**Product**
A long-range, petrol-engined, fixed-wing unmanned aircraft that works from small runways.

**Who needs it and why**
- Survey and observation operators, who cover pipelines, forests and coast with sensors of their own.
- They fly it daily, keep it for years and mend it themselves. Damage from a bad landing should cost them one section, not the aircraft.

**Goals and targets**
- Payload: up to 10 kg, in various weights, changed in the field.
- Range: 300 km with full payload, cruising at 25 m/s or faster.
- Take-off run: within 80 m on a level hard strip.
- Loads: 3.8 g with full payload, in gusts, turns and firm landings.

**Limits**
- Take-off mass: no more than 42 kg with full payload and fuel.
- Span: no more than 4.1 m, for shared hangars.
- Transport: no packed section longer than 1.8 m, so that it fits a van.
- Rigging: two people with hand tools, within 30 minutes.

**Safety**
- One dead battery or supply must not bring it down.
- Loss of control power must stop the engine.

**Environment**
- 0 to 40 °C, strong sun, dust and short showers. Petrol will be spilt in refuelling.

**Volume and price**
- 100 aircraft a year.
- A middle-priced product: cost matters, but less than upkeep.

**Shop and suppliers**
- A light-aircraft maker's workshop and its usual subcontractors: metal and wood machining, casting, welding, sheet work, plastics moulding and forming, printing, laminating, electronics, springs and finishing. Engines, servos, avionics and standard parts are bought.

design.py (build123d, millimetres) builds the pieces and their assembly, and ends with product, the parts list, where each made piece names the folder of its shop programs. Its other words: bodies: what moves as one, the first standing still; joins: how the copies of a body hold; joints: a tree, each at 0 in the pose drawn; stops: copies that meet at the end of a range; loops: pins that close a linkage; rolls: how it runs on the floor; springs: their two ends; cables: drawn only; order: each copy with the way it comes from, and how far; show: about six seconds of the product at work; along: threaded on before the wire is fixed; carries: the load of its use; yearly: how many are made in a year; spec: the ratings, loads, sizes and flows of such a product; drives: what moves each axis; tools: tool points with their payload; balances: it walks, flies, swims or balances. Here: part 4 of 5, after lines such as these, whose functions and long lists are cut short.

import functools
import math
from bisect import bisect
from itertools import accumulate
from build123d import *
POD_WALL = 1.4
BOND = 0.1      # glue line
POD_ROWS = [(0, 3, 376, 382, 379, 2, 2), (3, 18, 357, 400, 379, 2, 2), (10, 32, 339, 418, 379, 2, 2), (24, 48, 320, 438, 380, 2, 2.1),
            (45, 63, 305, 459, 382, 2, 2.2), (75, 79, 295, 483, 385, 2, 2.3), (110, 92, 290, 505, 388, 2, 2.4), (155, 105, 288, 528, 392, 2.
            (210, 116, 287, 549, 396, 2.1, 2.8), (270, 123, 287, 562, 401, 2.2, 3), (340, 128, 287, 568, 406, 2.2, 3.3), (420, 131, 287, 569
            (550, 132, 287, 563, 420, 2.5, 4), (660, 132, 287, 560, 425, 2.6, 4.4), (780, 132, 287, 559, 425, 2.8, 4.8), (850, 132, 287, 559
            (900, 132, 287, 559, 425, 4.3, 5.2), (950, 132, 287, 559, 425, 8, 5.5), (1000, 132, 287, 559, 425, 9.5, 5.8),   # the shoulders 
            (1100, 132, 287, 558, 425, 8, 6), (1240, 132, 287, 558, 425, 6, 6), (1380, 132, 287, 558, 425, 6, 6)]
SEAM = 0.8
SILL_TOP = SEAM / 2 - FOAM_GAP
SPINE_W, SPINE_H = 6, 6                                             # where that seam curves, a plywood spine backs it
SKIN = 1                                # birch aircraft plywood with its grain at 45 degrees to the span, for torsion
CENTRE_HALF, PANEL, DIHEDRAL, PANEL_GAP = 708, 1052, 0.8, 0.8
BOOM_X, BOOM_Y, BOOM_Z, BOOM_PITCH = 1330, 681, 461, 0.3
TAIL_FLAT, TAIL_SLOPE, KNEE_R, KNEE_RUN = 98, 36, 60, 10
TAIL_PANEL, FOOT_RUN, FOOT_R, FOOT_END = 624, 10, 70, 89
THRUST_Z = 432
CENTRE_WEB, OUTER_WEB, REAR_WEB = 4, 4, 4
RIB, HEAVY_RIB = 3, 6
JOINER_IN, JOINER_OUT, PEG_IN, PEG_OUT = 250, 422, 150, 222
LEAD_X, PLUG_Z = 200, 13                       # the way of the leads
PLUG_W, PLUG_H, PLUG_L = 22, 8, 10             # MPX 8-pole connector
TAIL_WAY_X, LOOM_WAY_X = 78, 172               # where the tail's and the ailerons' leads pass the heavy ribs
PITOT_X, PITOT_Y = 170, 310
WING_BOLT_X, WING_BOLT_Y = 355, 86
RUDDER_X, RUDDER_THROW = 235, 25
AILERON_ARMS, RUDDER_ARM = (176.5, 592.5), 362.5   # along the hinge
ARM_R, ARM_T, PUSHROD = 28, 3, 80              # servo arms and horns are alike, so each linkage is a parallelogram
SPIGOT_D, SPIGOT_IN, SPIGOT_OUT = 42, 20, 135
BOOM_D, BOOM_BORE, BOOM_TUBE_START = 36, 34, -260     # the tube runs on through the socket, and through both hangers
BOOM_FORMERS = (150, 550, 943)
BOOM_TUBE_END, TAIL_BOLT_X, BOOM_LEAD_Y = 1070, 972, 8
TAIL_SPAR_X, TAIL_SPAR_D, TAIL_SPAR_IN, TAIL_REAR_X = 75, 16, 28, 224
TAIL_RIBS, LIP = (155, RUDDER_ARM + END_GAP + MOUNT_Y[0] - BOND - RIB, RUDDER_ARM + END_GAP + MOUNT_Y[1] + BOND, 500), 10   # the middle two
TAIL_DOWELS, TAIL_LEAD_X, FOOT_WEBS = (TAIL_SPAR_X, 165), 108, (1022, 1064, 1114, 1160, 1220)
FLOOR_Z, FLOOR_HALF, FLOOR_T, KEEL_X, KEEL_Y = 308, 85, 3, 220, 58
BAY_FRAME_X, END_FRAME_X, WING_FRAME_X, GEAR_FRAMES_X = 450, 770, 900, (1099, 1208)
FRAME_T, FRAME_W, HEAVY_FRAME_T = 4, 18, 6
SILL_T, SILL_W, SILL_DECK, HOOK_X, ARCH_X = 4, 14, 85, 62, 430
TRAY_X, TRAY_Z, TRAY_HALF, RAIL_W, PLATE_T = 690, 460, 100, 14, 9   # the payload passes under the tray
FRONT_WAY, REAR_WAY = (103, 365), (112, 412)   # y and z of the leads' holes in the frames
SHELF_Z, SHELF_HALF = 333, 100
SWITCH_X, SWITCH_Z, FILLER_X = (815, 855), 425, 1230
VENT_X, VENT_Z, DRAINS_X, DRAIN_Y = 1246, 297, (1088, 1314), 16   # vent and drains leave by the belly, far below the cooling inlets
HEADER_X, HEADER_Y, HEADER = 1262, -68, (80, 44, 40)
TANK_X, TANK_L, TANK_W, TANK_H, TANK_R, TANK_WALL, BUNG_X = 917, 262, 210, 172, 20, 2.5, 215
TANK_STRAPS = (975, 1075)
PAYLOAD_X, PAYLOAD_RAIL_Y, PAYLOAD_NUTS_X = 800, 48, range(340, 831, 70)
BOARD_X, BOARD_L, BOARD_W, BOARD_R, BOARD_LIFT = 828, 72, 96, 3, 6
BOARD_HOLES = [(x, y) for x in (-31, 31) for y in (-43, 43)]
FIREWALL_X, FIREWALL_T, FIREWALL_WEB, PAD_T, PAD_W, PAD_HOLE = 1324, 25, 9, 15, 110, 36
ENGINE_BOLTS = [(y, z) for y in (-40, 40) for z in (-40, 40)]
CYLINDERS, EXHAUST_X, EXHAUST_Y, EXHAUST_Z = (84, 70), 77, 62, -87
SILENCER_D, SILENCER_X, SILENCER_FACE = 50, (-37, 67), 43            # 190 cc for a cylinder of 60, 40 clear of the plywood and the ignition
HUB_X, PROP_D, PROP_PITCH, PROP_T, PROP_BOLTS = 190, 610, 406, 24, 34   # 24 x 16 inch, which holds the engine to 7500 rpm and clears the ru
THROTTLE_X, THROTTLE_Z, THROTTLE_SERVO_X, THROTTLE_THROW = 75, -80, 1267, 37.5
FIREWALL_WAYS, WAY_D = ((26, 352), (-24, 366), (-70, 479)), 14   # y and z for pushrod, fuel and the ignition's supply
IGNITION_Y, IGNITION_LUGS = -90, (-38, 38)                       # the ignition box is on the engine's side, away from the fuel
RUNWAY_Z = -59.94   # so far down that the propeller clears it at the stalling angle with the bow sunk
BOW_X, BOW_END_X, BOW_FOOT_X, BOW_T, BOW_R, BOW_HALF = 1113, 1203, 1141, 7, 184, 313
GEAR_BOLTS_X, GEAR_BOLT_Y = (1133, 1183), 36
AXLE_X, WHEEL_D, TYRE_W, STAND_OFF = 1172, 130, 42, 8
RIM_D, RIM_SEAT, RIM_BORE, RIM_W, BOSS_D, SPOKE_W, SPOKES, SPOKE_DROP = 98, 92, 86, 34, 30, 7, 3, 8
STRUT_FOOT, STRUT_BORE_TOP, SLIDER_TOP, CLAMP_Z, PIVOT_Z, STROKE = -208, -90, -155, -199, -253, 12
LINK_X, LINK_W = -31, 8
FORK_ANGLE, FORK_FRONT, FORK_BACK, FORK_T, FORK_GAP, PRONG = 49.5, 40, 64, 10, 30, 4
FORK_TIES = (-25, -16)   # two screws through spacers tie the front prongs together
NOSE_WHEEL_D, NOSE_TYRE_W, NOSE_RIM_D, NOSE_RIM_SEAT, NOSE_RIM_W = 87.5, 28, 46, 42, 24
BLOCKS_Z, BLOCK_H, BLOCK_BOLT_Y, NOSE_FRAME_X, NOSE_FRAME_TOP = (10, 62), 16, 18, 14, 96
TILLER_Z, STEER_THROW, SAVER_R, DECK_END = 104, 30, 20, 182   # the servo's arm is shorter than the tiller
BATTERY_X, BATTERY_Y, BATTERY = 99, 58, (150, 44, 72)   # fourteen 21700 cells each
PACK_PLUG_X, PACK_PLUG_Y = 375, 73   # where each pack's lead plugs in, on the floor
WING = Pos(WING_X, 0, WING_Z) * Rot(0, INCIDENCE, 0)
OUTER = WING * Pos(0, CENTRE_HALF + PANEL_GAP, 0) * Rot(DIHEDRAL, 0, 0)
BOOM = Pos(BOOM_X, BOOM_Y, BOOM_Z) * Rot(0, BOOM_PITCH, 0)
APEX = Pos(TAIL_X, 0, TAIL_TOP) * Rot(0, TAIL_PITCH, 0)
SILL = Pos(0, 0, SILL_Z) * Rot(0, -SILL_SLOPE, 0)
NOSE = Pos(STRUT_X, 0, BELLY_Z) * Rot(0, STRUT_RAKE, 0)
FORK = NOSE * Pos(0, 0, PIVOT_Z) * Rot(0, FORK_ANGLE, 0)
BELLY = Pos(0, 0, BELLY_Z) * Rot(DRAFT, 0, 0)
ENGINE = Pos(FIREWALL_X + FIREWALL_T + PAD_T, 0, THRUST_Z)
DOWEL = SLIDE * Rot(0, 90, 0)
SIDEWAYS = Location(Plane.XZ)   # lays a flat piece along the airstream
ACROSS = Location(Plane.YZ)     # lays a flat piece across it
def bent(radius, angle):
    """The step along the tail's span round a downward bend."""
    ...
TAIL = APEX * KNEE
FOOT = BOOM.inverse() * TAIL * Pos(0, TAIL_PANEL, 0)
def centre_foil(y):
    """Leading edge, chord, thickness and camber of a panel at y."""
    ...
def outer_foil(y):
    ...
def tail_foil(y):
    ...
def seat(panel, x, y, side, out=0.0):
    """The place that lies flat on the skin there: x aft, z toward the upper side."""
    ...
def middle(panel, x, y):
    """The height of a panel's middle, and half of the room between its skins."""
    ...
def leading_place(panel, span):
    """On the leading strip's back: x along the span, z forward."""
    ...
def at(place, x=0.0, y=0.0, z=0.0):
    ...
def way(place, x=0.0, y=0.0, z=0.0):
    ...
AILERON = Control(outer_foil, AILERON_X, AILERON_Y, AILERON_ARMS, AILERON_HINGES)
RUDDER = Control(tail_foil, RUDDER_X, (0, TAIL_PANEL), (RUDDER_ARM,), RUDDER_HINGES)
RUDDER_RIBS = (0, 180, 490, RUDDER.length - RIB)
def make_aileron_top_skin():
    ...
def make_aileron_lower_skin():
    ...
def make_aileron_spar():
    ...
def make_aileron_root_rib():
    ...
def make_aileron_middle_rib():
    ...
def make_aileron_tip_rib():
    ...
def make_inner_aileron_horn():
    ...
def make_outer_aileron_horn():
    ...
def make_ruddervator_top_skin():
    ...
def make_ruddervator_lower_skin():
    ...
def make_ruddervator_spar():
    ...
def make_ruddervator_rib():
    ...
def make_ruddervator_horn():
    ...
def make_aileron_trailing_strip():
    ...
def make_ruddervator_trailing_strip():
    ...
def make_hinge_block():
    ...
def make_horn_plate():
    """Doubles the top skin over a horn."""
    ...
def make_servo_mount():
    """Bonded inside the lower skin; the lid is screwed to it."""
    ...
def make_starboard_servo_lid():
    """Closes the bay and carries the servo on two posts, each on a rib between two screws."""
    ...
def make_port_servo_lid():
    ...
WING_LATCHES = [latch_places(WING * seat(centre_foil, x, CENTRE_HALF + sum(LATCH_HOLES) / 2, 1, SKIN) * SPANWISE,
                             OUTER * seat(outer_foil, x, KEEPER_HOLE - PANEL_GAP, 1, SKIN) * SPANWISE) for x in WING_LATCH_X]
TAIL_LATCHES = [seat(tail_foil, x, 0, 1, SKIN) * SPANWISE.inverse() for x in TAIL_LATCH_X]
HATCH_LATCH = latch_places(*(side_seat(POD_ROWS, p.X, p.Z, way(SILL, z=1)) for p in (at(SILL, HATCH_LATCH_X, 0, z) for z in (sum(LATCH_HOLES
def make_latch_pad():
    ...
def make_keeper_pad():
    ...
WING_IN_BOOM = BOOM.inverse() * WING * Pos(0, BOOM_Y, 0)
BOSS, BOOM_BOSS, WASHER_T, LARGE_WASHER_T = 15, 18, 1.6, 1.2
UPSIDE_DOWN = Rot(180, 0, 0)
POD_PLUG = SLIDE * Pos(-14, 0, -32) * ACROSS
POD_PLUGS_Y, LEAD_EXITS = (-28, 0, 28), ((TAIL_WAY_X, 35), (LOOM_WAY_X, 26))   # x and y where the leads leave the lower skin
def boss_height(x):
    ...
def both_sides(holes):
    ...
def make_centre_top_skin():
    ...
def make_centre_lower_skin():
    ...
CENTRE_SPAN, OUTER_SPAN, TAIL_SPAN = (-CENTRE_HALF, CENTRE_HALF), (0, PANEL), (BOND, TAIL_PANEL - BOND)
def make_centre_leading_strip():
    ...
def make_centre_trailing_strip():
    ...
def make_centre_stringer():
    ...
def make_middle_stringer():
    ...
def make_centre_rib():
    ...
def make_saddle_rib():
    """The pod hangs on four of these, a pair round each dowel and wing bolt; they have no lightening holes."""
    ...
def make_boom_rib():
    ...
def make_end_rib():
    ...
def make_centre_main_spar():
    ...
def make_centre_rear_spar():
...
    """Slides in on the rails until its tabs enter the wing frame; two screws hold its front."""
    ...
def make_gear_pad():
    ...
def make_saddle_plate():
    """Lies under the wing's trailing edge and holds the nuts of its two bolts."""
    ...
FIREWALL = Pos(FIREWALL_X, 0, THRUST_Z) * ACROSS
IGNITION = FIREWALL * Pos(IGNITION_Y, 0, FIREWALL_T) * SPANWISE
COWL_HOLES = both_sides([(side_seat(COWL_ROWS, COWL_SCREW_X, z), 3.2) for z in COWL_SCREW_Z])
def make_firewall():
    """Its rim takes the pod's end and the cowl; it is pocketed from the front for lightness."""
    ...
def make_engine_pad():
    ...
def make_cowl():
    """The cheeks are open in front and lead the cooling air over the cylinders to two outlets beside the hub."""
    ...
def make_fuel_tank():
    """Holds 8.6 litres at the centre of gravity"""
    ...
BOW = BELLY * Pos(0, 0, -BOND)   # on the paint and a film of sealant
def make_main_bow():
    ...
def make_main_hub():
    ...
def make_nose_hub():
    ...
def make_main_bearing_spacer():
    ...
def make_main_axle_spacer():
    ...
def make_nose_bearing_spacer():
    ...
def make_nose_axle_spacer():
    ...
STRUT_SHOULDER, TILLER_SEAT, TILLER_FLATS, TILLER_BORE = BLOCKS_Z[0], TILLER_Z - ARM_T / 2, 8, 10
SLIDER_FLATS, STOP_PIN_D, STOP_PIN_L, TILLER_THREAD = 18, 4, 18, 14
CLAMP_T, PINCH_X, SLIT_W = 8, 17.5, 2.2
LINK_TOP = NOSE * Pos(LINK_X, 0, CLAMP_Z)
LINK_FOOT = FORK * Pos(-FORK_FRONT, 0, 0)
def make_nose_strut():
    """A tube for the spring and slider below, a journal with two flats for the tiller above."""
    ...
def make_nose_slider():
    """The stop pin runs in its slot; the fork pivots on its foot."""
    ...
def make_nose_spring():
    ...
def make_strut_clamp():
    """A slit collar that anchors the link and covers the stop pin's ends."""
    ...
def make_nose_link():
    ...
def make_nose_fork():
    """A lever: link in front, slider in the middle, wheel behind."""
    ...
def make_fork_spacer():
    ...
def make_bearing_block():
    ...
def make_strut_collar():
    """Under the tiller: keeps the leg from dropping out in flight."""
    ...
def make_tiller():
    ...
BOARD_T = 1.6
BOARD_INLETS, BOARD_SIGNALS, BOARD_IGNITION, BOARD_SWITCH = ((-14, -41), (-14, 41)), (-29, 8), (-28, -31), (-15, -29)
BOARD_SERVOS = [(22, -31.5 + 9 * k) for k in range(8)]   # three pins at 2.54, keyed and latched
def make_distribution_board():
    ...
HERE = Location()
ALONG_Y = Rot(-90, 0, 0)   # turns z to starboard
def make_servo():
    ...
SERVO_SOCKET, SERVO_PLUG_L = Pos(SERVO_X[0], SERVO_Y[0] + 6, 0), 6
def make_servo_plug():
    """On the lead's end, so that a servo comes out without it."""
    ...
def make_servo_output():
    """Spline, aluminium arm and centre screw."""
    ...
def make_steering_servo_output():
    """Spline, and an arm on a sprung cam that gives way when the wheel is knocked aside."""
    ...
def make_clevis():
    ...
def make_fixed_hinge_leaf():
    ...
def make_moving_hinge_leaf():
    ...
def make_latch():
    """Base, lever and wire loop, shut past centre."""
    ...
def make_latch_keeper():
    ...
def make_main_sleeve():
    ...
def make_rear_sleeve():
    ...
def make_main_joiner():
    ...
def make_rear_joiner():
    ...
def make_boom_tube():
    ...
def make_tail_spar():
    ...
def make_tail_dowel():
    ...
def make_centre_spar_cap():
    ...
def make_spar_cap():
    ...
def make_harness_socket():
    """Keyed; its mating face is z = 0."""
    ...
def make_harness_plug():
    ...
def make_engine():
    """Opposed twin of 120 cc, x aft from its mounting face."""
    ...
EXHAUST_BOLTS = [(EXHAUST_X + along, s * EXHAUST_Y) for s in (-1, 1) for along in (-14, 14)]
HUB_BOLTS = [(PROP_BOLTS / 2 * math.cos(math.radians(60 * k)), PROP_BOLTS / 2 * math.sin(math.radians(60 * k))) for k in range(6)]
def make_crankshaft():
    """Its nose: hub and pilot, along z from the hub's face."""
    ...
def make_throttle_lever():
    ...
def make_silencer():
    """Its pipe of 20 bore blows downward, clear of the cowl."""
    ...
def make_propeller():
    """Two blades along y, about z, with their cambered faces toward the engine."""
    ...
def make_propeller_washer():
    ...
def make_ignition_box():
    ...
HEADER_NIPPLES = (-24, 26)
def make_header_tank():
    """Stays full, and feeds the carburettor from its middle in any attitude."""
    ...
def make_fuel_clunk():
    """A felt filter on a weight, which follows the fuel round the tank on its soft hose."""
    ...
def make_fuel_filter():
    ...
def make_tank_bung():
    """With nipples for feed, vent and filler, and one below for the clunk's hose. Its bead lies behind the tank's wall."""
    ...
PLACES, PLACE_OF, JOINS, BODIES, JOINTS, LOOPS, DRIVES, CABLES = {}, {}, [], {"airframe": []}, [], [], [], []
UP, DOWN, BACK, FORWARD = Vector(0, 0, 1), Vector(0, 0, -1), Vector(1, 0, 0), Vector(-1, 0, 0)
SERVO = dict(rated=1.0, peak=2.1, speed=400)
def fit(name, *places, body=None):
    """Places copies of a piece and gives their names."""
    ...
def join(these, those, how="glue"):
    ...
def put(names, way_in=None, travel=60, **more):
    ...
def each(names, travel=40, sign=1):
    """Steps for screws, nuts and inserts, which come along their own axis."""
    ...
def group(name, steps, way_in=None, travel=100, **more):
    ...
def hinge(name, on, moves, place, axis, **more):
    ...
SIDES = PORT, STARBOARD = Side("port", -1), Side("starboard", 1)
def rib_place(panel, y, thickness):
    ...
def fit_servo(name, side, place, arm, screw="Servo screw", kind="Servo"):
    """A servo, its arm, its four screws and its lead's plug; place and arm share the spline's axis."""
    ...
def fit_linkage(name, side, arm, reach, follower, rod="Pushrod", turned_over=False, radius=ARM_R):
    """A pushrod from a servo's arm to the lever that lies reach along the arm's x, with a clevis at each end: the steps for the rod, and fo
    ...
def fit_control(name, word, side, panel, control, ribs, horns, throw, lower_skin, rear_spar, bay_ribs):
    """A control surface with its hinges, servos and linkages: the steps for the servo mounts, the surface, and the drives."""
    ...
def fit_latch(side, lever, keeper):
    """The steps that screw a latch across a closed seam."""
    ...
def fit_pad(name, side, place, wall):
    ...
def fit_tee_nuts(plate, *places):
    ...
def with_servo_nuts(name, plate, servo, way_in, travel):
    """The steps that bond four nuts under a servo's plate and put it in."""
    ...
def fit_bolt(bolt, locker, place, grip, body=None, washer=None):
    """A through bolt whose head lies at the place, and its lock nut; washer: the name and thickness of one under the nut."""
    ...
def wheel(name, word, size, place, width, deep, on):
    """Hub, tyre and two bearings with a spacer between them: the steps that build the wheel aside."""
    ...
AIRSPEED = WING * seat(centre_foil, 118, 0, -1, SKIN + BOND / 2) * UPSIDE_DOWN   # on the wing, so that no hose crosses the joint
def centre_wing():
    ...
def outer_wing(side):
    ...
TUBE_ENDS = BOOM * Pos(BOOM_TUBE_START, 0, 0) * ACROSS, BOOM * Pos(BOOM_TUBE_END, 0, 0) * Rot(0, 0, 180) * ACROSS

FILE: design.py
def boom(side):
    """The steps that slide a boom through its spigot and hangers."""
    aft, out = side.way(BOOM, x=1), Vector(0, 1, 0)
    place = side(BOOM)
    plugs, holders = (fit(name, *map(side, TUBE_ENDS)) for name in ("Harness plug", "Plug holder"))
    spar_tube = fit("Boom tube", place * Pos(BOOM_TUBE_START, 0, 0) * AFT)
    formers = [c for word, x in zip(("Front", "Middle", "Rear"), BOOM_FORMERS) for c in fit(f"{word} boom former", place * Pos(x, 0, 0) * ACROSS)]
    right, left = (fit(f"{word} boom half", place * BOOM_LAID.inverse()) for word in ("Right", "Left"))
    strips = fit("Boom strip", *(place * boom_strip_place(x, turn) for x in BOOM_FORMERS[:2] for turn in (0, 180)))
    screws = fit("Boom screw", *(place * p * Pos(0, 0, BOND) for p, _ in both_sides(BOOM_HOLES)))
    join(formers, spar_tube)
    join(formers + strips, right + left)
    join(right, left)
    stopper = fit("Boom plug", place * Pos(TAIL_BOLT_X, 0, 0) * AFT)
    join(stopper + holders, spar_tube)
    for plug, holder in zip(plugs, holders):
        join([plug], [holder])
    return [*group(f"{side.name} boom", [put(spar_tube), put(stopper, aft, 120), *each(holders + plugs, 15, -1), *(put([c], aft, 1000) for c in formers),
                                         put(right, out), put(strips, -out), put(left, -out)], aft, SPIGOT_OUT - BOOM_TUBE_START + 20), *each(screws, 15)]


def tail_half(side):
    up, down_span, aft = side.way(TAIL, z=1), side.way(TAIL, y=1), side.way(TAIL, x=1)
    flip = Pos(0, TAIL_PANEL, 0) if side.sign < 0 else HERE
    skins = side(TAIL * flip) if side.sign < 0 else TAIL
    outer, inner = fit("Tail outer skin", skins), fit(f"{side.word} tail inner skin", side(TAIL))
    spar_tube = fit("Tail spar", side(TAIL * Pos(TAIL_SPAR_X, 0.5 - TAIL_SPAR_IN, 0) * ALONG_Y))
    ribs = fit("Tail rib", *(side.flat(rib_place(TAIL, y, RIB), RIB) for y in TAIL_RIBS))
    rear = fit("Tail rear spar", side.flat(TAIL * Pos(TAIL_REAR_X, 0, 0) * ACROSS, REAR_WEB))
    foot, top = fit(f"{side.word} tail foot", side(BOOM)), fit(f"{side.word} tail top", APEX)
    insert = fit("Insert M4", side(BOOM * Pos(TAIL_BOLT_X, 0, TAIL_BOLT_NUT)))
    jack = fit("Harness socket", side(TUBE_ENDS[1]))
    leaves, mounts, rudder, drives = fit_control(f"{side.name} ruddervator", "Ruddervator", side, TAIL, RUDDER, [("Ruddervator rib", y) for y in RUDDER_RIBS],
                                                 ("Ruddervator horn",), RUDDER_THROW, inner, rear, (ribs[1:3],))
    leading = fit("Tail leading strip", skins * leading_place(tail_foil, TAIL_SPAN))
    join(ribs + foot + top, spar_tube + rear + leading + outer + inner)
    join(rear + leading, outer + inner)
    join(leaves, outer)
    join(foot, jack)
    join(foot, insert, "press")
    forward = side.way(BOOM, x=-1)
    steps = [put(spar_tube), *(put([c], down_span, 600) for c in ribs), put(foot, down_span), put(top, -down_span), *each(insert, 15), put(jack, forward, 150),
             put(rear, aft, 110), put(leading, -aft), *mounts, put(inner, -up), *rudder, put(outer, up), *drives]
    if side.sign > 0:
        pins = fit("Tail dowel", *(APEX * Pos(x, -20, 0) * ALONG_Y for x in TAIL_DOWELS))
        join(top, pins)
        steps += each(pins, 30, -1)
    return steps


def tail():
    halves = [*group("starboard tail half", tail_half(STARBOARD)), *group("port tail half", tail_half(PORT), Vector(0, -1, 0), 40)]
    latches = [step for place in TAIL_LATCHES for step in fit_latch(STARBOARD, APEX * place, APEX * place)]
    bolts = fit("Tail bolt", *(side(BOOM * Pos(TAIL_BOLT_X, 0, TAIL_BOLT_HEAD) * UPSIDE_DOWN) for side in SIDES))
    return [*group("tail", halves + latches, way(BOOM, x=1), 150), *each(bolts, 70)]


SPINE = rib_place(HERE, -SPINE_W / 2, SPINE_W)


def pod():
    frame = lambda name, x: fit(name, Pos(x, 0, 0) * ACROSS)
    floor = fit("Floor", Pos(0, 0, FLOOR_Z))
    nose, bay, end, wing = fit("Nose frame", NOSE * Pos(NOSE_FRAME_X, 0, 0) * ACROSS), frame("Bay frame", BAY_FRAME_X), frame("Bay end frame", END_FRAME_X), frame("Wing frame", WING_FRAME_X)
    gear = frame("Front gear frame", GEAR_FRAMES_X[0]) + frame("Rear gear frame", GEAR_FRAMES_X[1])
    deck, edge = fit("Steering deck", NOSE * Pos(0, 0, STEERING_DECK_Z)), fit("Sill", SILL * Pos(0, 0, SILL_TOP - SILL_T))
    keels = [fit(f"{word} keel", *(side.flat(rib_place(Location(), KEEL_Y, FRAME_T), FRAME_T) for side in SIDES)) for word in ("Nose", "Bay", "Aft bay", "Tank")]
    rails = fit("Tray rail", *(Pos(0, s * (TRAY_HALF - RAIL_W / 2), TRAY_Z - PLATE_T) for s in (-1, 1)))
    shelf, wall, pad = fit("Engine shelf", Pos(0, 0, SHELF_Z)), fit("Firewall", FIREWALL), fit("Engine pad", FIREWALL * Pos(0, 0, FIREWALL_T))
    saddle = fit("Saddle plate", SADDLE * Pos(0, 0, -PLATE_T))
    blocks = fit("Bearing block", *(NOSE * Pos(0, 0, z) for z in BLOCKS_Z))
    nose_aft = way(NOSE, x=1)
    payload_rails = fit("Payload rail", *(Pos(0, s * PAYLOAD_RAIL_Y, FLOOR_Z + FLOOR_T) for s in (-1, 1)))
    payload_nuts = fit("Payload nut", *(Pos(x, s * PAYLOAD_RAIL_Y, FLOOR_Z) * UPSIDE_DOWN for s in (-1, 1) for x in PAYLOAD_NUTS_X))
    stop, jacks = fit("Battery stop", NOSE * Pos(0, 0, STEERING_DECK_Z + FRAME_T)), fit("Harness socket", *(WING * POD_PLUG * Pos(y, 0, 0) for y in POD_PLUGS_Y))
    seams = fit("Belly strip", Pos(0, 0, BELLY_STRIP_Z)) + fit("Back strip", Pos(0, 0, BACK_STRIP_Z))
    nose_spine = fit("Nose spine", SPINE)
    steps = [put(floor), put(payload_rails, UP), put(end, BACK, 460), put(wing, BACK, 330), put(bay, DOWN, 150), put(gear[:1], DOWN, 240), put(gear[1:], BACK), put(nose, -nose_aft),
             put(payload_nuts, DOWN, 30), put(sum(keels, []), DOWN), put(seams[:1], DOWN), put(seams[1:], UP), *each(jacks, 20),
             *with_servo_nuts("steering deck", deck, STEERING_SERVO, nose_aft, 60), put(stop, UP),
             put(rails, FORWARD, 200), put(edge, UP), *with_servo_nuts("engine shelf", shelf, THROTTLE_SERVO, UP, 200), put(blocks, -nose_aft)]
    for z in BLOCKS_Z:
        for s in (-1, 1):
            steps += fit_bolt("Block bolt", "Lock nut M4", NOSE * Pos(NOSE_FRAME_X - 8, s * BLOCK_BOLT_Y, z + BLOCK_H / 2) * AFT.inverse(), 8 + HEAVY_FRAME_T, washer=("Washer M4", 0.8))
    grommets = fit("Grommet", *(FIREWALL * Pos(y, z - THRUST_Z, FIREWALL_T - FIREWALL_WEB) for y, z in FIREWALL_WAYS[1:]))
    steps += group("firewall", [put(wall), put(pad, BACK), *each(grommets, 15),
                                *fit_tee_nuts(wall, *(FIREWALL * Pos(y, z, FIREWALL_T - FIREWALL_WEB) * UPSIDE_DOWN for y, z in ENGINE_BOLTS))], BACK)
    steps += group("saddle", [put(saddle), *fit_tee_nuts(saddle, *(SADDLE * Pos(0, s * WING_BOLT_Y, -PLATE_T) * UPSIDE_DOWN for s in (-1, 1)))], UP)
    join(floor, nose + bay + end + wing + gear + payload_rails)
    join(floor, payload_nuts, "press")
    join(seams[:1], bay + end + wing + gear)
    join(wing, seams[1:] + jacks)
    for pair, frames in zip(keels, (bay, bay + end, end + wing, wing + gear[:1])):
        join(pair, floor + frames)
    join(wall, grommets, "press")
    join(deck, nose + stop)
    join(edge, bay)
    join(rails, end + wing)
    join(shelf, gear[1:] + wall)
    join(wall, pad + saddle)
    halves, closing = [], []
    for side in SIDES:
        half, out = fit(f"{side.word} pod half", HERE), Vector(0, side.sign, 0)
        gear_pad = fit("Gear pad", side.flat(BELLY * Pos(0, 0, POD_WALL + 0.12), PLATE_T))
        steps += group(f"{side.name} gear pad", [put(gear_pad), *fit_tee_nuts(gear_pad, *(side(BELLY * Pos(x, GEAR_BOLT_Y, POD_WALL + 0.12 + PLATE_T)) for x in GEAR_BOLTS_X))], DOWN)
        latch_pad = fit_pad("Latch pad", side, HATCH_LATCH[0], POD_WALL + 0.2)
        fittings = []
        if side.sign > 0:
            switches = fit("Rocker switch", *(Pos(x, POD_ROWS[-1][1], SWITCH_Z) * ALONG_Y for x in SWITCH_X))
            for name, backing, spot, hollow in (("Fuel filler", "Filler nut", FILLER, 0), ("Tank vent", "Vent nut", VENT, 0.27)):
                fittings += fit(name, spot) + fit(backing, spot * Pos(0, 0, -POD_WALL - hollow) * UPSIDE_DOWN)
            join(half, switches, "snap")
            fittings += switches
        closing += group(f"{side.name} pod half", [put(half), put(latch_pad, -out, 20), *each(fittings, 30)], out, 200)
        closing += [put(nose_spine, -out)] * (side is PORT)
        join(half, nose + bay + end + wing + gear + deck + edge + wall + saddle + gear_pad + latch_pad + seams + nose_spine + halves + [pair[side.sign > 0] for pair in keels])
        join(gear_pad, gear)
        halves += half
    tape = fit("Foam tape", SILL * Pos(0, 0, SILL_TOP))
    join(tape, edge)
    return [*steps, *closing, put(tape, UP, 200)]


def hatch():
    normal = way(SILL, z=1)
    rim, hook = fit("Hatch rim", SILL * Pos(0, 0, SEAM / 2)), fit("Hatch hook", SILL * Pos(HOOK_X, 0, 0))
    arch, ridge = fit("Hatch arch", Pos(ARCH_X, 0, 0) * ACROSS), fit("Hatch spine", SPINE)
    steps, halves = [put(rim), put(hook, -normal), put(arch, UP), put(ridge, UP)], []
    join(rim, hook + arch)
    join(arch, ridge)
    for side in SIDES:
        half, pad = fit(f"{side.word} hatch half", HERE), fit_pad("Keeper pad", side, HATCH_LATCH[1], POD_WALL + 0.15)
        steps += [put(pad, Vector(0, side.sign, 0)), put(half, Vector(0, side.sign, 0), 150)]
        join(half, rim + arch + ridge + pad + halves)
        halves += half
    return [*group("hatch", steps, path=[list(way(SILL, x=-12)), list(normal * 250)]), *(step for side in SIDES for step in fit_latch(side, *HATCH_LATCH))]


def main_gear():
    steps = [put(fit("Main bow", HERE), DOWN)]
    steps += each(fit("Gear bolt", *(side(BOW * Pos(x, GEAR_BOLT_Y, -BOW_T) * UPSIDE_DOWN) for side in SIDES for x in GEAR_BOLTS_X)))
    for side in SIDES:
        axle, out = side(Pos(AXLE_X, BOW_HALF, RUNWAY_Z + WHEEL_D / 2) * ALONG_Y), Vector(0, side.sign, 0)
        steps += [put(fit("Main axle spacer", axle), out), *group(f"{side.name} wheel", wheel(f"{side.name} wheel", "Main", 608, axle * Pos(0, 0, STAND_OFF), RIM_W, 7, "airframe"), out),
                  *each(fit("Main axle", axle * Pos(0, 0, STAND_OFF + RIM_W)), 70), *each(fit("Washer M8", axle * Pos(0, 0, -BOW_T) * UPSIDE_DOWN), 20),
                  *each(fit("Lock nut M8", axle * Pos(0, 0, -BOW_T - 1.6) * UPSIDE_DOWN), 20)]
    return steps


def nose_gear():
    up, out = way(NOSE, z=1), Vector(0, 1, 0)
    strut, spring = fit("Nose strut", NOSE, body="nose strut"), fit("Nose spring", NOSE * Pos(0, 0, SLIDER_TOP), body="nose strut")
    slider, pin = fit("Nose slider", NOSE, body="nose slider"), fit("Stop pin", NOSE * Pos(0, -STOP_PIN_L / 2, CLAMP_Z) * ALONG_Y, body="nose strut")
    clamp = fit("Strut clamp", NOSE * Pos(0, 0, CLAMP_Z - CLAMP_T / 2), body="nose strut")
    link = fit("Nose link", Location(Plane(LINK_TOP.position + out * (LINK_W / 2), LINK_FOOT.position - LINK_TOP.position, -out)), body="nose link")
    fork, axle = fit("Nose fork", FORK * Pos(0, 0, -FORK_T / 2), body="nose fork"), FORK * Pos(FORK_BACK, 0, 0) * SIDEWAYS
    cheek = LINK_W / 2 + 0.15 + PRONG
    hinge("steering", "airframe", "nose strut", NOSE, up, range=[-STEER_THROW, STEER_THROW])
    JOINTS.append({"name": "suspension", "type": "slide", "on": "nose strut", "moves": "nose slider", "at": list(at(NOSE, z=STRUT_FOOT)), "axis": list(up), "range": [0, STROKE]})
    hinge("nose fork", "nose slider", "nose fork", FORK, out)
    hinge("nose link", "nose strut", "nose link", LINK_TOP, out)
    LOOPS.append({"between": ["nose link", "nose fork"], "at": list(LINK_FOOT.position), "axis": list(out)})
    join(strut, pin, "press")
    join(strut, clamp, "clamp")
    spacers = fit("Nose axle spacer", axle * Pos(0, 0, NOSE_RIM_W / 2), axle * Pos(0, 0, -FORK_GAP / 2), body="nose fork")
    ties = [FORK * Pos(x, 0, 0) * SIDEWAYS for x in FORK_TIES]
    leg = [put(strut), put(spring, -up, 120), put(slider, -up, 120), put(pin, out, 25), put(clamp, up, 320),
           *fit_bolt("Pinch bolt", "Lock nut M3", NOSE * Pos(PINCH_X, -5, CLAMP_Z) * SIDEWAYS, 10, "nose strut"), put(link, FORWARD, 30),
           *fit_bolt("Link bolt", "Lock nut M3", LINK_TOP * SIDEWAYS * Pos(0, 0, 8), 16, "nose strut"), put(fork, way(FORK, x=1), 70),
           *fit_bolt("Link bolt", "Lock nut M3", LINK_FOOT * SIDEWAYS * Pos(0, 0, cheek), 2 * cheek, "nose fork"),
           *fit_bolt("Fork bolt", "Lock nut M4", FORK * SIDEWAYS * Pos(0, 0, cheek), 2 * cheek, "nose fork"),
           put(fit("Fork spacer", *(tie * Pos(0, 0, PRONG - cheek) for tie in ties), body="nose fork"), way(FORK, z=-1), 20),
           *(step for tie in ties for step in fit_bolt("Tie screw", "Lock nut M2", tie * Pos(0, 0, cheek), 2 * cheek, "nose fork")),
           *group("nose wheel", wheel("nose wheel", "Nose", 625, axle * Pos(0, 0, -NOSE_RIM_W / 2), NOSE_RIM_W, 5, "nose fork"), way(FORK, x=1)), put(spacers, way(FORK, x=1)),
           *fit_bolt("Nose axle", "Lock nut M5", axle * Pos(0, 0, FORK_GAP / 2 + PRONG), FORK_GAP + 2 * PRONG, "nose fork")]
    collar, tiller = fit("Strut collar", NOSE * Pos(0, 0, BLOCKS_Z[1] + BLOCK_H + 0.2), body="nose strut"), fit("Tiller", NOSE * Pos(0, 0, TILLER_SEAT), body="nose strut")
    washer, screw = (fit(name, NOSE * Pos(0, 0, TILLER_SEAT + ARM_T + z), body="nose strut") for name, z in (("Large washer M5", 0), ("Tiller screw", LARGE_WASHER_T)))
    unit, screws, plug = fit_servo("steering", STARBOARD, STEERING_SERVO, STEERING_SERVO, "Servo bolt", "Steering servo")
    rod, pins = fit_linkage("steering", STARBOARD, STEERING_SERVO, -PUSHROD, "nose strut", radius=SAVER_R)
    ratio = ARM_R / SAVER_R
    DRIVES.append({"joint": "steering", "by": unit, "rated": round(ratio * SERVO["rated"], 2), "peak": round(ratio * SERVO["peak"], 2), "speed": round(SERVO["speed"] / ratio)})
    return [*group("nose leg", leg, -up, 150), put(collar, up), put(tiller, up), *each(washer + screw), put(unit, up), *each(screws, 15),
            put(plug, path=[list(way(NOSE, x=-8)), [0, 0, -20], [220, 0, 0], [0, 0, 250]]),
            *group("steering pushrod", rod, path=[[0, 9, 0], [0, 0, 200]]), *pins]


STEERING_SERVO = NOSE * Pos(PUSHROD, ARM_R - SAVER_R, TILLER_Z) * SIDEWAYS
THROTTLE_SERVO = Pos(THROTTLE_SERVO_X, 0, THRUST_Z + THROTTLE_Z) * SIDEWAYS
THROTTLE_REACH = ENGINE.position.X + THROTTLE_X - THROTTLE_SERVO_X
HUB = ENGINE * Pos(HUB_X, 0, 0) * AFT
TANK, BOARD = Pos(TANK_X, 0, FLOOR_Z + FLOOR_T), Pos(BOARD_X, 0, TRAY_Z + FLOOR_T + BOARD_LIFT)
BUNG = TANK * Pos(BUNG_X, 0, TANK_H)
CLUNK = TANK * Pos(50, 0, TANK_WALL + 9)
HEADER_TANK, FILTER = Pos(HEADER_X, HEADER_Y, SHELF_Z + FRAME_T), Pos(1280, -24, SHELF_Z + FRAME_T)
ON_TRAY = {name: Pos(x, y, TRAY_Z + FLOOR_T) for name, x, y in (("Autopilot", 734, 0), ("Radio", 728, -60), ("Satellite receiver", 728, 62))}
REGULATORS = [Pos(812, s * 72, TRAY_Z + FLOOR_T) for s in (-1, 1)]
BATTERIES = [NOSE * Pos(BATTERY_X, s * BATTERY_Y, STEERING_DECK_Z + FRAME_T) for s in (-1, 1)]
PACK_PLUGS = [Pos(PACK_PLUG_X, s * PACK_PLUG_Y, FLOOR_Z + FLOOR_T + PLUG_H / 2) * Rot(0, 0, 180) * ACROSS for s in (-1, 1)]


def power_unit():
    tank, bung = fit("Fuel tank", TANK), fit("Tank bung", BUNG)
    straps = fit("Tank strap", *(Pos(x, 0, FLOOR_Z) for x in TANK_STRAPS))
    clunk, header, strainer = fit("Fuel clunk", CLUNK), fit("Header tank", HEADER_TANK), fit("Fuel filter", FILTER)
    band = fit("Header strap", HEADER_TANK * Pos(0, 0, -FRAME_T))
    box, box_screws = fit("Ignition box", IGNITION), fit("Servo screw", *(IGNITION * Pos(x, 0, 2) for x in IGNITION_LUGS))
    unit, screws, plug = fit_servo("throttle", STARBOARD, THROTTLE_SERVO, THROTTLE_SERVO, "Servo bolt")
    rod, pins = fit_linkage("throttle", STARBOARD, THROTTLE_SERVO, THROTTLE_REACH, "throttle lever", "Throttle rod", True)
    lever_place = ENGINE * Pos(THROTTLE_X, 0, THROTTLE_Z)
    engine, shaft, lever = fit("Engine", ENGINE), fit("Crankshaft", HUB, body="propeller"), fit("Throttle lever", lever_place, body="throttle lever")
    silencers = fit("Silencer", *(ENGINE * Pos(EXHAUST_X, s * EXHAUST_Y, EXHAUST_Z) for s in (-1, 1)))
    silencer_bolts = fit("Silencer bolt", *(ENGINE * Pos(x, y, EXHAUST_Z - SILENCER_D / 2 - 1) * UPSIDE_DOWN for x, y in EXHAUST_BOLTS))
    bolts = fit("Engine bolt", *(ENGINE * Pos(6, y, z) * AFT for y, z in ENGINE_BOLTS))
    cowl, cowl_screws = fit("Cowl", HERE), fit("Cowl screw", *(p * Pos(0, 0, BOND) for p, _ in COWL_HOLES))
    propeller, washer = fit("Propeller", HUB, body="propeller"), fit("Propeller washer", HUB * Pos(0, 0, PROP_T), body="propeller")
    hub_bolts = fit("Propeller bolt", *(HUB * Pos(x, y, PROP_T + 4) for x, y in HUB_BOLTS), body="propeller")
    hinge("throttle", "airframe", "throttle lever", lever_place, UP, range=[-THROTTLE_THROW, THROTTLE_THROW])
    hinge("propeller", "airframe", "propeller", HUB, BACK)
    DRIVES.extend([{"joint": "throttle", "by": unit, **SERVO}, {"joint": "propeller", "by": engine + shaft, "rated": 10, "peak": 11.5, "speed": 45000}])
    join(tank, bung, "press")
    join(straps, tank + ["Floor-1"], "tie")        # hook and loop
    join(band, header + ["Engine shelf-1"], "tie")
    join(clunk, tank, "rests")
    join(strainer, ["Engine shelf-1"])
    return [*group("tank", [put(tank), put(clunk, path=[[0, 0, 20], [BUNG.position.X - CLUNK.position.X - 1, 0, 0], [0, 0, TANK_H]]), *each(bung, 30)],
                   path=[[0, 0, 54], [66, 0, 0], [0, 0, 300]]), put(straps, in_place="threaded"),
            put(header, path=[[0, 0, 30], [0, -HEADER_Y, 0], [0, 0, 250]]), put(band, in_place="threaded"), put(strainer, UP, 250), put(unit, UP, 250), *each(screws, 15),
            put(plug, path=[[-8, 0, 0], [0, SHELF_HALF + 10, 0], [0, 0, 250]]), put(box, BACK), *each(box_screws, 15),
            *group("throttle pushrod", rod, BACK, 200), *group("engine", [put(engine + shaft + lever), put(silencers, DOWN), *each(silencer_bolts, 85)], BACK),
            *each(bolts, 150), *pins, put(cowl, BACK, 300), *each(cowl_screws, 20), put(propeller, BACK), put(washer, BACK), *each(hub_bolts, 50)]


def avionics():
    tray, board = fit("Avionics tray", Pos(0, 0, TRAY_Z)), fit("Distribution board", BOARD)
    units = [c for name, place in ON_TRAY.items() for c in fit(name, place)] + fit("Regulator", *REGULATORS)
    spacers = fit("Board spacer", *(BOARD * Pos(x, y, -BOARD_LIFT) for x, y in BOARD_HOLES))
    bolts = [step for x, y in BOARD_HOLES for step in fit_bolt("Board bolt", "Lock nut M3", BOARD * Pos(x, y, BOARD_T), BOARD_T + BOARD_LIFT + FLOOR_T)]
    screws = fit("Servo screw", *(Pos(TRAY_X + 12, s * (TRAY_HALF - RAIL_W / 2), TRAY_Z + FLOOR_T) for s in (-1, 1)))
    packs, straps = fit("Battery", *BATTERIES), fit("Battery strap", *(p * Pos(0, 0, -FRAME_T) for p in BATTERIES))
    jacks, plugs = fit("Harness socket", *PACK_PLUGS), fit("Harness plug", *PACK_PLUGS)
    join(jacks, ["Floor-1"])
    join(tray, units)
    for pack, band in zip(packs, straps):
        join([band], [pack, "Steering deck-1"], "tie")   # hook and loop
    return [*group("avionics", [put(tray), put(units + spacers, UP), put(board, UP), *bolts], path=[[-200, 0, 0], [0, 0, 250]]), *each(screws, 15),
            put(jacks, UP, 250), put(packs, UP, 100), put(straps, in_place="threaded"), put(plugs, path=[[-10, 0, 0], [0, 0, 250]])]


ORDER = [*pod(), *main_gear(), *nose_gear(), *power_unit(), *avionics(), *group("centre wing", centre_wing(), path=[list(way(WING * DOWEL, z=98)), [0, 0, 150]])]
for fastener, sunk in (("Washer M6", WASHER_T), ("Wing bolt", 0)):
    ORDER += each(fit(fastener, *(SADDLE * Pos(0, s * WING_BOLT_Y, boss_height(WING_BOLT_X) - sunk) for s in (-1, 1))))
ORDER += [*boom(PORT), *boom(STARBOARD), *tail()]
for wing_side in SIDES:
    ORDER += group(f"{wing_side.name} wing", outer_wing(wing_side), Vector(0, wing_side.sign, 0), JOINER_IN + 30)
    ORDER += [step for latch in WING_LATCHES for step in fit_latch(wing_side, *latch)]
ORDER += hatch()


# ======== Leads and hoses
SENSOR_D, LEAD_D, LOOM_D, POWER_D = 2.5, 3.5, 5, 3.7   # 4 x 0.14, 3 x 0.5, 6 x 0.5 and 1 x 2.5 square mm
SPARK_D, HOSE_D, AIR_D = 5, 5, 3
SIGNAL, POWER_LEAD, FUEL_HOSE, AIR_HOSE = "black rubber", "red rubber", "yellow rubber", "white rubber"


def cable(d, finish, corners, side=STARBOARD):
    """A lead along straight runs, bent at 3.6 diameters round the corners."""
    points = [side.point(p) for p in corners]
    ways = [(b - a).normalized() for a, b in zip(points, points[1:])]
    through = [(points[0], ways[0])]
    for corner, before, after in zip(points[1:], ways, ways[1:]):
        back = max(3.6 * d * math.tan(math.radians(before.get_angle(after) / 2)), d)
        through += [(corner - before * back, before), (corner + after * back, after)]
    through.append((points[-1], ways[-1]))
    CABLES.append({"d": d, "finish": finish, "through": [["airframe", [round(v, 2) for v in p], [round(v, 4) for v in u]] for p, u in through]})


def power_pair(corners, side):
    """Feed and return, which start side by side along y."""
    points = [Vector(p) for p in corners]
    ways = [(b - a).normalized() for a, b in zip(points, points[1:])]
    offsets = [Vector(0, 0.53 * POWER_D, 0)]
    for before, after in zip(ways, [*ways[1:], ways[-1]]):
        offsets.append(offsets[-1] - before * (offsets[-1].dot(before + after) / before.dot(before + after)))
    for sign, finish in ((1, POWER_LEAD), (-1, SIGNAL)):
        cable(POWER_D, finish, [p + offset * sign for p, offset in zip(points, offsets)], side)


def servo_lead(place, run=13):
    """Where a lead leaves its plug in a servo, and its first corner."""
    return [at(place * SERVO_SOCKET, -SERVO_PLUG_L - x) for x in (0, run)]


def on_board(spot):
    return at(BOARD, *spot, BOARD_T)


def raised(point, z):
    return Vector(point.X, point.Y, z)


def pod_plug(y, z):
    """A point on the line of one of the wing's leads, z aft of where plug and socket meet."""
    return at(WING * POD_PLUG, y, 0, z)


def wing_leads(side):
    """From the servos in the wing and tail, across each field joint, to the board. Each has a bow of slack, so that its servo can be drawn out and unplugged."""
    for k, y in enumerate(AILERON_ARMS):
        start = servo_lead(OUTER * AILERON.linkage(y)[1], 13 + 5 * k)
        x, span, _ = at(OUTER.inverse(), *start[1])
        along = [at(OUTER, u, v, middle(outer_foil, u, v)[0]) for u, v in ((x, span - 35), (x + 55, span - 80), (x, span - 125), (x, 95))]
        cable(LEAD_D, SIGNAL, [*start, *along, *(at(WING, LEAD_X + 3 - 6 * k, CENTRE_HALF + out, PLUG_Z) for out in (35, PLUG_L))], side)
    servo = servo_lead(TAIL * RUDDER.linkage(RUDDER_ARM)[1], 14)
    bow = [at(TAIL, TAIL_LEAD_X + x, TAIL_RIBS[2] + y) for x, y in ((0, -10), (0, 15), (55, 60), (0, 105))]
    foot = [at(BOOM * FOOT * Pos(0, FOOT_RUN, 0) * bent(FOOT_R, (FOOT_END - TAIL_SLOPE) * k / 3), TAIL_LEAD_X) for k in range(3)]
    cable(LEAD_D, SIGNAL, [*servo, *bow, *foot, at(BOOM, BOOM_TUBE_END + 30), at(BOOM, BOOM_TUBE_END + PLUG_L)], side)
    cable(LEAD_D, SIGNAL, [at(BOOM, x, BOOM_LEAD_Y) for x in (BOOM_TUBE_END - PLUG_L, BOOM_TUBE_START + PLUG_L)], side)
    into_pod = lambda inside: [inside, raised(inside, pod_plug(0, PLUG_L).Z), pod_plug(inside.Y, PLUG_L)]
    (_, tail_y), (_, loom_y) = LEAD_EXITS
    loom, nose_z = (LOOM_WAY_X + 3, middle(centre_foil, LOOM_WAY_X, 0)[0] + 2), middle(centre_foil, TAIL_WAY_X, 0)[0]
    cable(LOOM_D, SIGNAL, [*(at(WING, LEAD_X, y, PLUG_Z) for y in (CENTRE_HALF - PLUG_L, 240)), at(WING, loom[0], 150, loom[1]), *into_pod(at(WING, loom[0], loom_y, loom[1]))], side)
    cable(LEAD_D, SIGNAL, [at(BOOM, BOOM_TUBE_START - PLUG_L), at(BOOM, at(WING_IN_BOOM, TAIL_WAY_X).X), at(WING, TAIL_WAY_X, BOOM_Y, nose_z),
                           *into_pod(at(WING, TAIL_WAY_X, tail_y, nose_z))], side)
    for k, header in enumerate(BOARD_SERVOS[4:7]):
        start, corner = (pod_plug(POD_PLUGS_Y[-1] + 6 * (k - 1), -PLUG_L - z) for z in (0, 14))
        cable(LEAD_D, SIGNAL, [start, corner, raised(on_board(header), corner.Z), on_board(header)], side)


def air_data_leads():
    """Both hoses stay in the wing, with their sensor."""
    mast, level_z = seat(centre_foil, PITOT_X, PITOT_Y, -1, SKIN), middle(centre_foil, LOOM_WAY_X, 0)[0]
    for s, x, z in ((-1, LOOM_WAY_X - 4.7, level_z), (1, LOOM_WAY_X - 1.4, level_z - 4)):
        nipple, drop = at(AIRSPEED, 18, -3 * s, 6), at(WING, LOOM_WAY_X - 2, 3 * s, z)
        cable(AIR_D, AIR_HOSE, [at(WING * mast, 1.8 * s, 0, 8), at(WING, x, PITOT_Y, z + 2), at(WING, x, PITOT_Y - 60, z), at(WING, x, 20, z), drop, raised(drop, nipple.Z), nipple])
    cable(SENSOR_D, SIGNAL, [*(at(AIRSPEED, -x, 0, 5) for x in (12, 30)), *(pod_plug(0, PLUG_L + z) for z in (30, 0))])

def pod_leads():
    tank_side, low, rise_x = TANK_W / 2 + 4.5, FRONT_WAY[1], WING_FRAME_X - 20
    high, higher, highest = (TRAY_Z + z for z in (38, 47, 56))
    down_to = lambda point, z: [raised(point, z), point]
    terminal = lambda k: Vector(SWITCH_X[k], POD_ROWS[-1][1] - 14, SWITCH_Z + 2.4)
    autopilot = lambda y: at(ON_TRAY["Autopilot"], 27, y, 14)
    # Steering and throttle
    start = servo_lead(STEERING_SERVO)
    under = start[1] - way(NOSE, z=26)
    cable(LEAD_D, SIGNAL, [*start, under, under + Vector(0, -80, 0), *((x, 6 - FRONT_WAY[0], z) for x, z in ((330, low - 8), (390, low), (END_FRAME_X + 30, low))),
                           (END_FRAME_X + 60, -110, low), (END_FRAME_X + 60, -110, highest), *down_to(on_board(BOARD_SERVOS[0]), highest)])
    start = servo_lead(THROTTLE_SERVO)
    x, z = start[1].X, start[1].Z
    cable(LEAD_D, SIGNAL, [*start, (x, tank_side, z), (x, tank_side, REAR_WAY[1]), (rise_x, tank_side, REAR_WAY[1]), (rise_x, tank_side, higher), *down_to(on_board(BOARD_SERVOS[7]), higher)])
    # Each pack feeds the board through a regulator of its own; the master switch works their enable inputs
    pack, plug, regulator = BATTERIES[1], PACK_PLUGS[1], REGULATORS[1]
    for side in SIDES:
        inlet = at(regulator, -18, 17, 5)
        power_pair([*(at(pack, BATTERY[0] / 2 + x, 0, 14) for x in (0, 20)), *(at(plug, z=PLUG_L + z) for z in (22, 0))], side)
        power_pair([*(at(plug, z=-PLUG_L - z) for z in (0, 16)), (BAY_FRAME_X - 18, FRONT_WAY[0], low), (inlet.X, FRONT_WAY[0], low), (inlet.X, 111, inlet.Z), inlet], side)
        power_pair([at(regulator, -28, 0, 5), *down_to(at(regulator, -44, 0, 5), high)[::-1], *down_to(on_board(BOARD_INLETS[1]), high)], side)
    enable = at(regulator, SWITCH_X[0] - regulator.position.X, 17, 5)
    cable(SENSOR_D, SIGNAL, [*down_to(terminal(0), enable.Z)[::-1], enable])
    cable(SENSOR_D, SIGNAL, [at(place, 0, s * 17, 2) for place, s in zip(REGULATORS, (1, -1))])
    # Autopilot and its sensors
    cable(LOOM_D, SIGNAL, [*down_to(autopilot(0), high)[::-1], *down_to(on_board(BOARD_SIGNALS), high)])
    cable(SENSOR_D, SIGNAL, [*down_to(at(ON_TRAY["Radio"], 20, 0, 13), high)[::-1], *down_to(autopilot(-14), high)])
    cable(SENSOR_D, SIGNAL, [at(ON_TRAY["Satellite receiver"], 0, -22, 5), at(ON_TRAY["Autopilot"], -6, 22, 5)])
    cable(SENSOR_D, SIGNAL, [*(pod_plug(0, -PLUG_L - z) for z in (0, 12)), (BOARD_X + 32, 0, highest), *down_to(autopilot(14), highest)])
    # Ignition: switch, supply, Hall sensor, spark plugs
    cable(LEAD_D, POWER_LEAD, [*down_to(terminal(1), higher)[::-1], *down_to(on_board(BOARD_SWITCH), higher)])
    (y, z), box = FIREWALL_WAYS[2], lambda up, aside, aft: at(IGNITION, up, -aside, aft)
    supply = box(33, y - IGNITION_Y, 16)
    cable(LEAD_D, POWER_LEAD, [*down_to(supply, z)[::-1], (FIREWALL_X - 10, y, z), (FIREWALL_X - 70, -tank_side, REAR_WAY[1]), (rise_x, -tank_side, REAR_WAY[1]),
                               (rise_x, -tank_side, higher), *down_to(on_board(BOARD_IGNITION), higher)])
    cable(SENSOR_D, SIGNAL, [box(24, 18, 26), box(24, 18, 40), *(at(ENGINE, x, 0, up) for x, up in ((45, 50), (140, 50), (140, 26)))])
    port_cap, starboard_cap = (at(ENGINE, x - 24, s * 143) for x, s in zip(CYLINDERS, (-1, 1)))
    cable(SPARK_D, SIGNAL, [box(0, -14, 26), box(0, -14, 39), port_cap + FORWARD * 18, port_cap])
    over = raised(box(33, -15, 19), THRUST_Z + 59)
    cable(SPARK_D, SIGNAL, [box(33, -15, 19), over, over + Vector(0, 210, 0), starboard_cap + FORWARD * 30, starboard_cap])
    # Fuel: from the clunk through header tank and filter to the carburettor; the filler
    (y, z), level_z, filter_z = FIREWALL_WAYS[1], at(BUNG, z=7).Z, at(FILTER, z=9).Z
    header_in, header_out = (at(HEADER_TANK, x, 0, HEADER[2] + 10) for x in HEADER_NIPPLES)
    cable(HOSE_D, FUEL_HOSE, [at(CLUNK, 10), at(CLUNK, 70), at(BUNG, z=-90), at(BUNG, z=-16)])
    cable(HOSE_D, FUEL_HOSE, [at(BUNG, 20, -7, 7), at(BUNG, 40, -7, 7), *down_to(header_in, level_z)])
    cable(HOSE_D, FUEL_HOSE, [header_out, header_out + UP * 24, *down_to(at(FILTER, -44, 0, 9), header_out.Z + 24), at(FILTER, -20, 0, 9)])
    cable(HOSE_D, FUEL_HOSE, [at(FILTER, 20, 0, 9), (FIREWALL_X - 15, y, filter_z), (FIREWALL_X + 2, y, z), (ENGINE.position.X + 8, y, z),
                              *(at(ENGINE, THROTTLE_X - x, -12, -64) for x in (42, 28))])
    cable(HOSE_D, FUEL_HOSE, [at(BUNG, 20, 0, 7), (FILLER_X, 0, level_z), (FILLER_X, 70, SWITCH_Z), at(FILLER, z=-16)])
    # The vent loops to the tank's front and back above the fuel, so that one end of it is dry in a climb or a dive
    loop = [(BUNG.position.X + 40, 7), (BUNG.position.X + 40, 52), (TANK_X + 22, 52), (TANK_X + 22, 92), (VENT_X, 92)]
    cable(HOSE_D, FUEL_HOSE, [at(BUNG, 20, 7, 7), *((x, y, level_z) for x, y in loop), (VENT_X, 112, SHELF_Z + 16), at(VENT, z=-24), at(VENT, z=-14)])


wing_leads(PORT)
wing_leads(STARBOARD)
air_data_leads()
pod_leads()


# ======== The finished layout is raised until its wheels stand on z = 0
LIFT = Pos(0, 0, -RUNWAY_Z)
for places in PLACES.values():
    places[:] = [LIFT * place for place in places]
for spot in [*(joint["at"] for joint in JOINTS + LOOPS), *(through[1] for lead in CABLES for through in lead["through"])]:
    spot[2] -= RUNWAY_Z


def copies(name, piece):
    return [place * piece for place in PLACES[name]]


if __name__ == "__main__":
    assembly = Compound(children=[
        *copies("Starboard pod half", make_starboard_pod_half()),  # Starboard pod half
        *copies("Port pod half", make_port_pod_half()),  # Port pod half
        *copies("Starboard hatch half", make_starboard_hatch_half()),  # Starboard hatch half
        *copies("Port hatch half", make_port_hatch_half()),  # Port hatch half
        *copies("Centre top skin", make_centre_top_skin()),  # Centre top skin
        *copies("Centre lower skin", make_centre_lower_skin()),  # Centre lower skin
        *copies("Starboard top skin", make_starboard_top_skin()),  # Starboard top skin
        *copies("Port top skin", make_port_top_skin()),  # Port top skin
        *copies("Starboard lower skin", make_starboard_lower_skin()),  # Starboard lower skin
        *copies("Port lower skin", make_port_lower_skin()),  # Port lower skin
        *copies("Right boom half", make_right_boom_half()),  # Right boom half
        *copies("Left boom half", make_left_boom_half()),  # Left boom half
        *copies("Tail outer skin", make_tail_outer_skin()),  # Tail outer skin
        *copies("Starboard tail inner skin", make_starboard_tail_inner_skin()),  # Starboard tail inner skin
        *copies("Aileron top skin", make_aileron_top_skin()),  # Aileron top skin
        *copies("Aileron lower skin", make_aileron_lower_skin()),  # Aileron lower skin
        *copies("Ruddervator top skin", make_ruddervator_top_skin()),  # Ruddervator top skin
        *copies("Ruddervator lower skin", make_ruddervator_lower_skin()),  # Ruddervator lower skin
        *copies("Horn plate", make_horn_plate()),  # Horn plate
        *copies("Cowl", make_cowl()),  # Cowl
        *copies("Starboard wing tip", make_starboard_wing_tip()),  # Starboard wing tip
        *copies("Port wing tip", make_port_wing_tip()),  # Port wing tip
        *copies("Boom socket", make_boom_socket()),  # Boom socket
        *copies("Socket nose", make_socket_nose()),  # Socket nose
        *copies("Starboard tail foot", make_starboard_tail_foot()),  # Starboard tail foot
        *copies("Port tail foot", make_port_tail_foot()),  # Port tail foot
        *copies("Starboard tail top", make_starboard_tail_top()),  # Starboard tail top
        *copies("Port tail top", make_port_tail_top()),  # Port tail top
        *copies("Starboard servo lid", make_starboard_servo_lid()),  # Starboard servo lid
        *copies("Port servo lid", make_port_servo_lid()),  # Port servo lid
        *copies("Boom spigot", make_boom_spigot()),  # Boom spigot
        *copies("Boom plug", make_boom_plug()),  # Boom plug
        *copies("Wing bolt block", make_wing_bolt_block()),  # Wing bolt block
        *copies("Dowel block", make_dowel_block()),  # Dowel block
        *copies("Hatch hook", make_hatch_hook()),  # Hatch hook
        *copies("Firewall", make_firewall()),  # Firewall
        *copies("Engine pad", make_engine_pad()),  # Engine pad
        *copies("End rib", make_end_rib()),  # End rib
        *copies("Outer rib 1", make_outer_rib_1()),  # Outer rib 1
        *copies("Outer rib 3", make_outer_rib_3()),  # Outer rib 3
        *copies("Outer rear spar", make_outer_rear_spar()),  # Outer rear spar
        *copies("Tail rear spar", make_tail_rear_spar()),  # Tail rear spar
        *copies("Aileron spar", make_aileron_spar()),  # Aileron spar
        *copies("Ruddervator spar", make_ruddervator_spar()),  # Ruddervator spar
        *copies("Floor", make_floor()),  # Floor
        *copies("Nose frame", make_nose_frame()),  # Nose frame
        *copies("Bay frame", make_bay_frame()),  # Bay frame
        *copies("Bay end frame", make_bay_end_frame()),  # Bay end frame
        *copies("Wing frame", make_wing_frame()),  # Wing frame
        *copies("Front gear frame", make_front_gear_frame()),  # Front gear frame
        *copies("Rear gear frame", make_rear_gear_frame()),  # Rear gear frame
        *copies("Steering deck", make_steering_deck()),  # Steering deck
        *copies("Sill", make_sill()),  # Sill
        *copies("Hatch rim", make_hatch_rim()),  # Hatch rim
        *copies("Hatch arch", make_hatch_arch()),  # Hatch arch
        *copies("Tray rail", make_tray_rail()),  # Tray rail
        *copies("Avionics tray", make_avionics_tray()),  # Avionics tray
        *copies("Engine shelf", make_engine_shelf()),  # Engine shelf
        *copies("Saddle plate", make_saddle_plate()),  # Saddle plate
        *copies("Gear pad", make_gear_pad()),  # Gear pad
        *copies("Latch pad", make_latch_pad()),  # Latch pad
        *copies("Keeper pad", make_keeper_pad()),  # Keeper pad
        *copies("Centre main spar", make_centre_main_spar()),  # Centre main spar
        *copies("Centre rear spar", make_centre_rear_spar()),  # Centre rear spar
        *copies("Saddle rib", make_saddle_rib()),  # Saddle rib
        *copies("Centre rib", make_centre_rib()),  # Centre rib
        *copies("Outer main spar", make_outer_main_spar()),  # Outer main spar
        *copies("Outer rib 2", make_outer_rib_2()),  # Outer rib 2
        *copies("Outer rib 4", make_outer_rib_4()),  # Outer rib 4
        *copies("Outer rib 5", make_outer_rib_5()),  # Outer rib 5
        *copies("Outer rib 6", make_outer_rib_6()),  # Outer rib 6
        *copies("Outer rib 7", make_outer_rib_7()),  # Outer rib 7
        *copies("Servo mount", make_servo_mount()),  # Servo mount
        *copies("Aileron root rib", make_aileron_root_rib()),  # Aileron root rib
        *copies("Aileron middle rib", make_aileron_middle_rib()),  # Aileron middle rib
        *copies("Aileron tip rib", make_aileron_tip_rib()),  # Aileron tip rib
        *copies("Ruddervator rib", make_ruddervator_rib()),  # Ruddervator rib
        *copies("Tail rib", make_tail_rib()),  # Tail rib
        *copies("Front boom former", make_front_boom_former()),  # Front boom former
        *copies("Middle boom former", make_middle_boom_former()),  # Middle boom former
        *copies("Rear boom former", make_rear_boom_former()),  # Rear boom former
        *copies("Inner aileron horn", make_inner_aileron_horn()),  # Inner aileron horn
        *copies("Outer aileron horn", make_outer_aileron_horn()),  # Outer aileron horn
        *copies("Ruddervator horn", make_ruddervator_horn()),  # Ruddervator horn
        *copies("Tiller", make_tiller()),  # Tiller
        *copies("Main bow", make_main_bow()),  # Main bow
        *copies("Main hub", make_main_hub()),  # Main hub
        *copies("Strut clamp", make_strut_clamp()),  # Strut clamp
        *copies("Nose link", make_nose_link()),  # Nose link
        *copies("Nose fork", make_nose_fork()),  # Nose fork
        *copies("Nose hub", make_nose_hub()),  # Nose hub
        *copies("Main bearing spacer", make_main_bearing_spacer()),  # Main bearing spacer
        *copies("Main axle spacer", make_main_axle_spacer()),  # Main axle spacer
        *copies("Nose bearing spacer", make_nose_bearing_spacer()),  # Nose bearing spacer
        *copies("Nose axle spacer", make_nose_axle_spacer()),  # Nose axle spacer
        *copies("Fork spacer", make_fork_spacer()),  # Fork spacer
        *copies("Nose strut", make_nose_strut()),  # Nose strut
        *copies("Nose slider", make_nose_slider()),  # Nose slider
        *copies("Nose spring", make_nose_spring()),  # Nose spring
        *copies("Bearing block", make_bearing_block()),  # Bearing block
        *copies("Strut collar", make_strut_collar()),  # Strut collar
        *copies("Fuel tank", make_fuel_tank()),  # Fuel tank
        *copies("Distribution board", make_distribution_board()),  # Distribution board
        *copies("Propeller washer", make_propeller_washer()),  # Propeller washer
        *copies("Port tail inner skin", make_port_tail_inner_skin()),  # Port tail inner skin
        *copies("Boom rib", make_boom_rib()),  # Boom rib
        *copies("Pitot pad", make_pitot_pad()),  # Pitot pad
        *copies("Nose keel", make_nose_keel()),  # Nose keel
        *copies("Bay keel", make_bay_keel()),  # Bay keel
        *copies("Tank keel", make_tank_keel()),  # Tank keel
        *copies("Closing rib", make_closing_rib()),  # Closing rib
        *copies("Plug holder", make_plug_holder()),  # Plug holder
        *copies("Centre leading strip", make_centre_leading_strip()),  # Centre leading strip
        *copies("Starboard leading strip", make_starboard_leading_strip()),  # Starboard leading strip
        *copies("Port leading strip", make_port_leading_strip()),  # Port leading strip
        *copies("Tail leading strip", make_tail_leading_strip()),  # Tail leading strip
        *copies("Centre trailing strip", make_centre_trailing_strip()),  # Centre trailing strip
        *copies("Outer trailing strip", make_outer_trailing_strip()),  # Outer trailing strip
        *copies("Aileron trailing strip", make_aileron_trailing_strip()),  # Aileron trailing strip
        *copies("Ruddervator trailing strip", make_ruddervator_trailing_strip()),  # Ruddervator trailing strip
        *copies("Centre stringer", make_centre_stringer()),  # Centre stringer
        *copies("Middle stringer", make_middle_stringer()),  # Middle stringer
        *copies("Outer stringer", make_outer_stringer()),  # Outer stringer
        *copies("Root collar", make_root_collar()),  # Root collar
        *copies("End collar", make_end_collar()),  # End collar
        *copies("Hinge block", make_hinge_block()),  # Hinge block
        *copies("Front hanger", make_front_hanger()),  # Front hanger
        *copies("Rear hanger", make_rear_hanger()),  # Rear hanger
        *copies("Front hanger block", make_front_hanger_block()),  # Front hanger block
        *copies("Rear hanger block", make_rear_hanger_block()),  # Rear hanger block
        *copies("Plug bracket", make_plug_bracket()),  # Plug bracket
        *copies("Boom strip", make_boom_strip()),  # Boom strip
        *copies("Belly strip", make_belly_strip()),  # Belly strip
        *copies("Back strip", make_back_strip()),  # Back strip
        *copies("Nose spine", make_nose_spine()),  # Nose spine
        *copies("Hatch spine", make_hatch_spine()),  # Hatch spine
        *copies("Aft bay keel", make_aft_bay_keel()),  # Aft bay keel
        *copies("Payload rail", make_payload_rail()),  # Payload rail
        *copies("Battery stop", make_battery_stop()),  # Battery stop
        *copies("Servo", make_servo()),  # Servo
        *copies("Servo output", make_servo_output()),  # Servo output
        *copies("Steering servo", make_servo()),  # Steering servo
        *copies("Steering servo output", make_steering_servo_output()),  # Steering servo output
        *copies("Servo plug", make_servo_plug()),  # Servo plug
        *copies("Clevis", make_clevis()),  # Clevis
        *copies("Fixed hinge leaf", make_fixed_hinge_leaf()),  # Fixed hinge leaf
        *copies("Moving hinge leaf", make_moving_hinge_leaf()),  # Moving hinge leaf
        *copies("Latch", make_latch()),  # Latch
        *copies("Latch keeper", make_latch_keeper()),  # Latch keeper
        *copies("Main sleeve", make_main_sleeve()),  # Main sleeve
        *copies("Rear sleeve", make_rear_sleeve()),  # Rear sleeve
        *copies("Main joiner", make_main_joiner()),  # Main joiner
        *copies("Rear joiner", make_rear_joiner()),  # Rear joiner
        *copies("Boom tube", make_boom_tube()),  # Boom tube
        *copies("Tail spar", make_tail_spar()),  # Tail spar
        *copies("Tail dowel", make_tail_dowel()),  # Tail dowel
        *copies("Spar cap", make_spar_cap()),  # Spar cap
        *copies("Centre spar cap", make_centre_spar_cap()),  # Centre spar cap
        *copies("Harness socket", make_harness_socket()),  # Harness socket
        *copies("Harness plug", make_harness_plug()),  # Harness plug
        *copies("Engine", make_engine()),  # Engine
        *copies("Crankshaft", make_crankshaft()),  # Crankshaft
        *copies("Throttle lever", make_throttle_lever()),  # Throttle lever
        *copies("Silencer", make_silencer()),  # Silencer
        *copies("Propeller", make_propeller()),  # Propeller
        *copies("Ignition box", make_ignition_box()),  # Ignition box
        *copies("Fuel filter", make_fuel_filter()),  # Fuel filter
        *copies("Header tank", make_header_tank()),  # Header tank
        *copies("Fuel clunk", make_fuel_clunk()),  # Fuel clunk
        *copies("Tank bung", make_tank_bung()),  # Tank bung
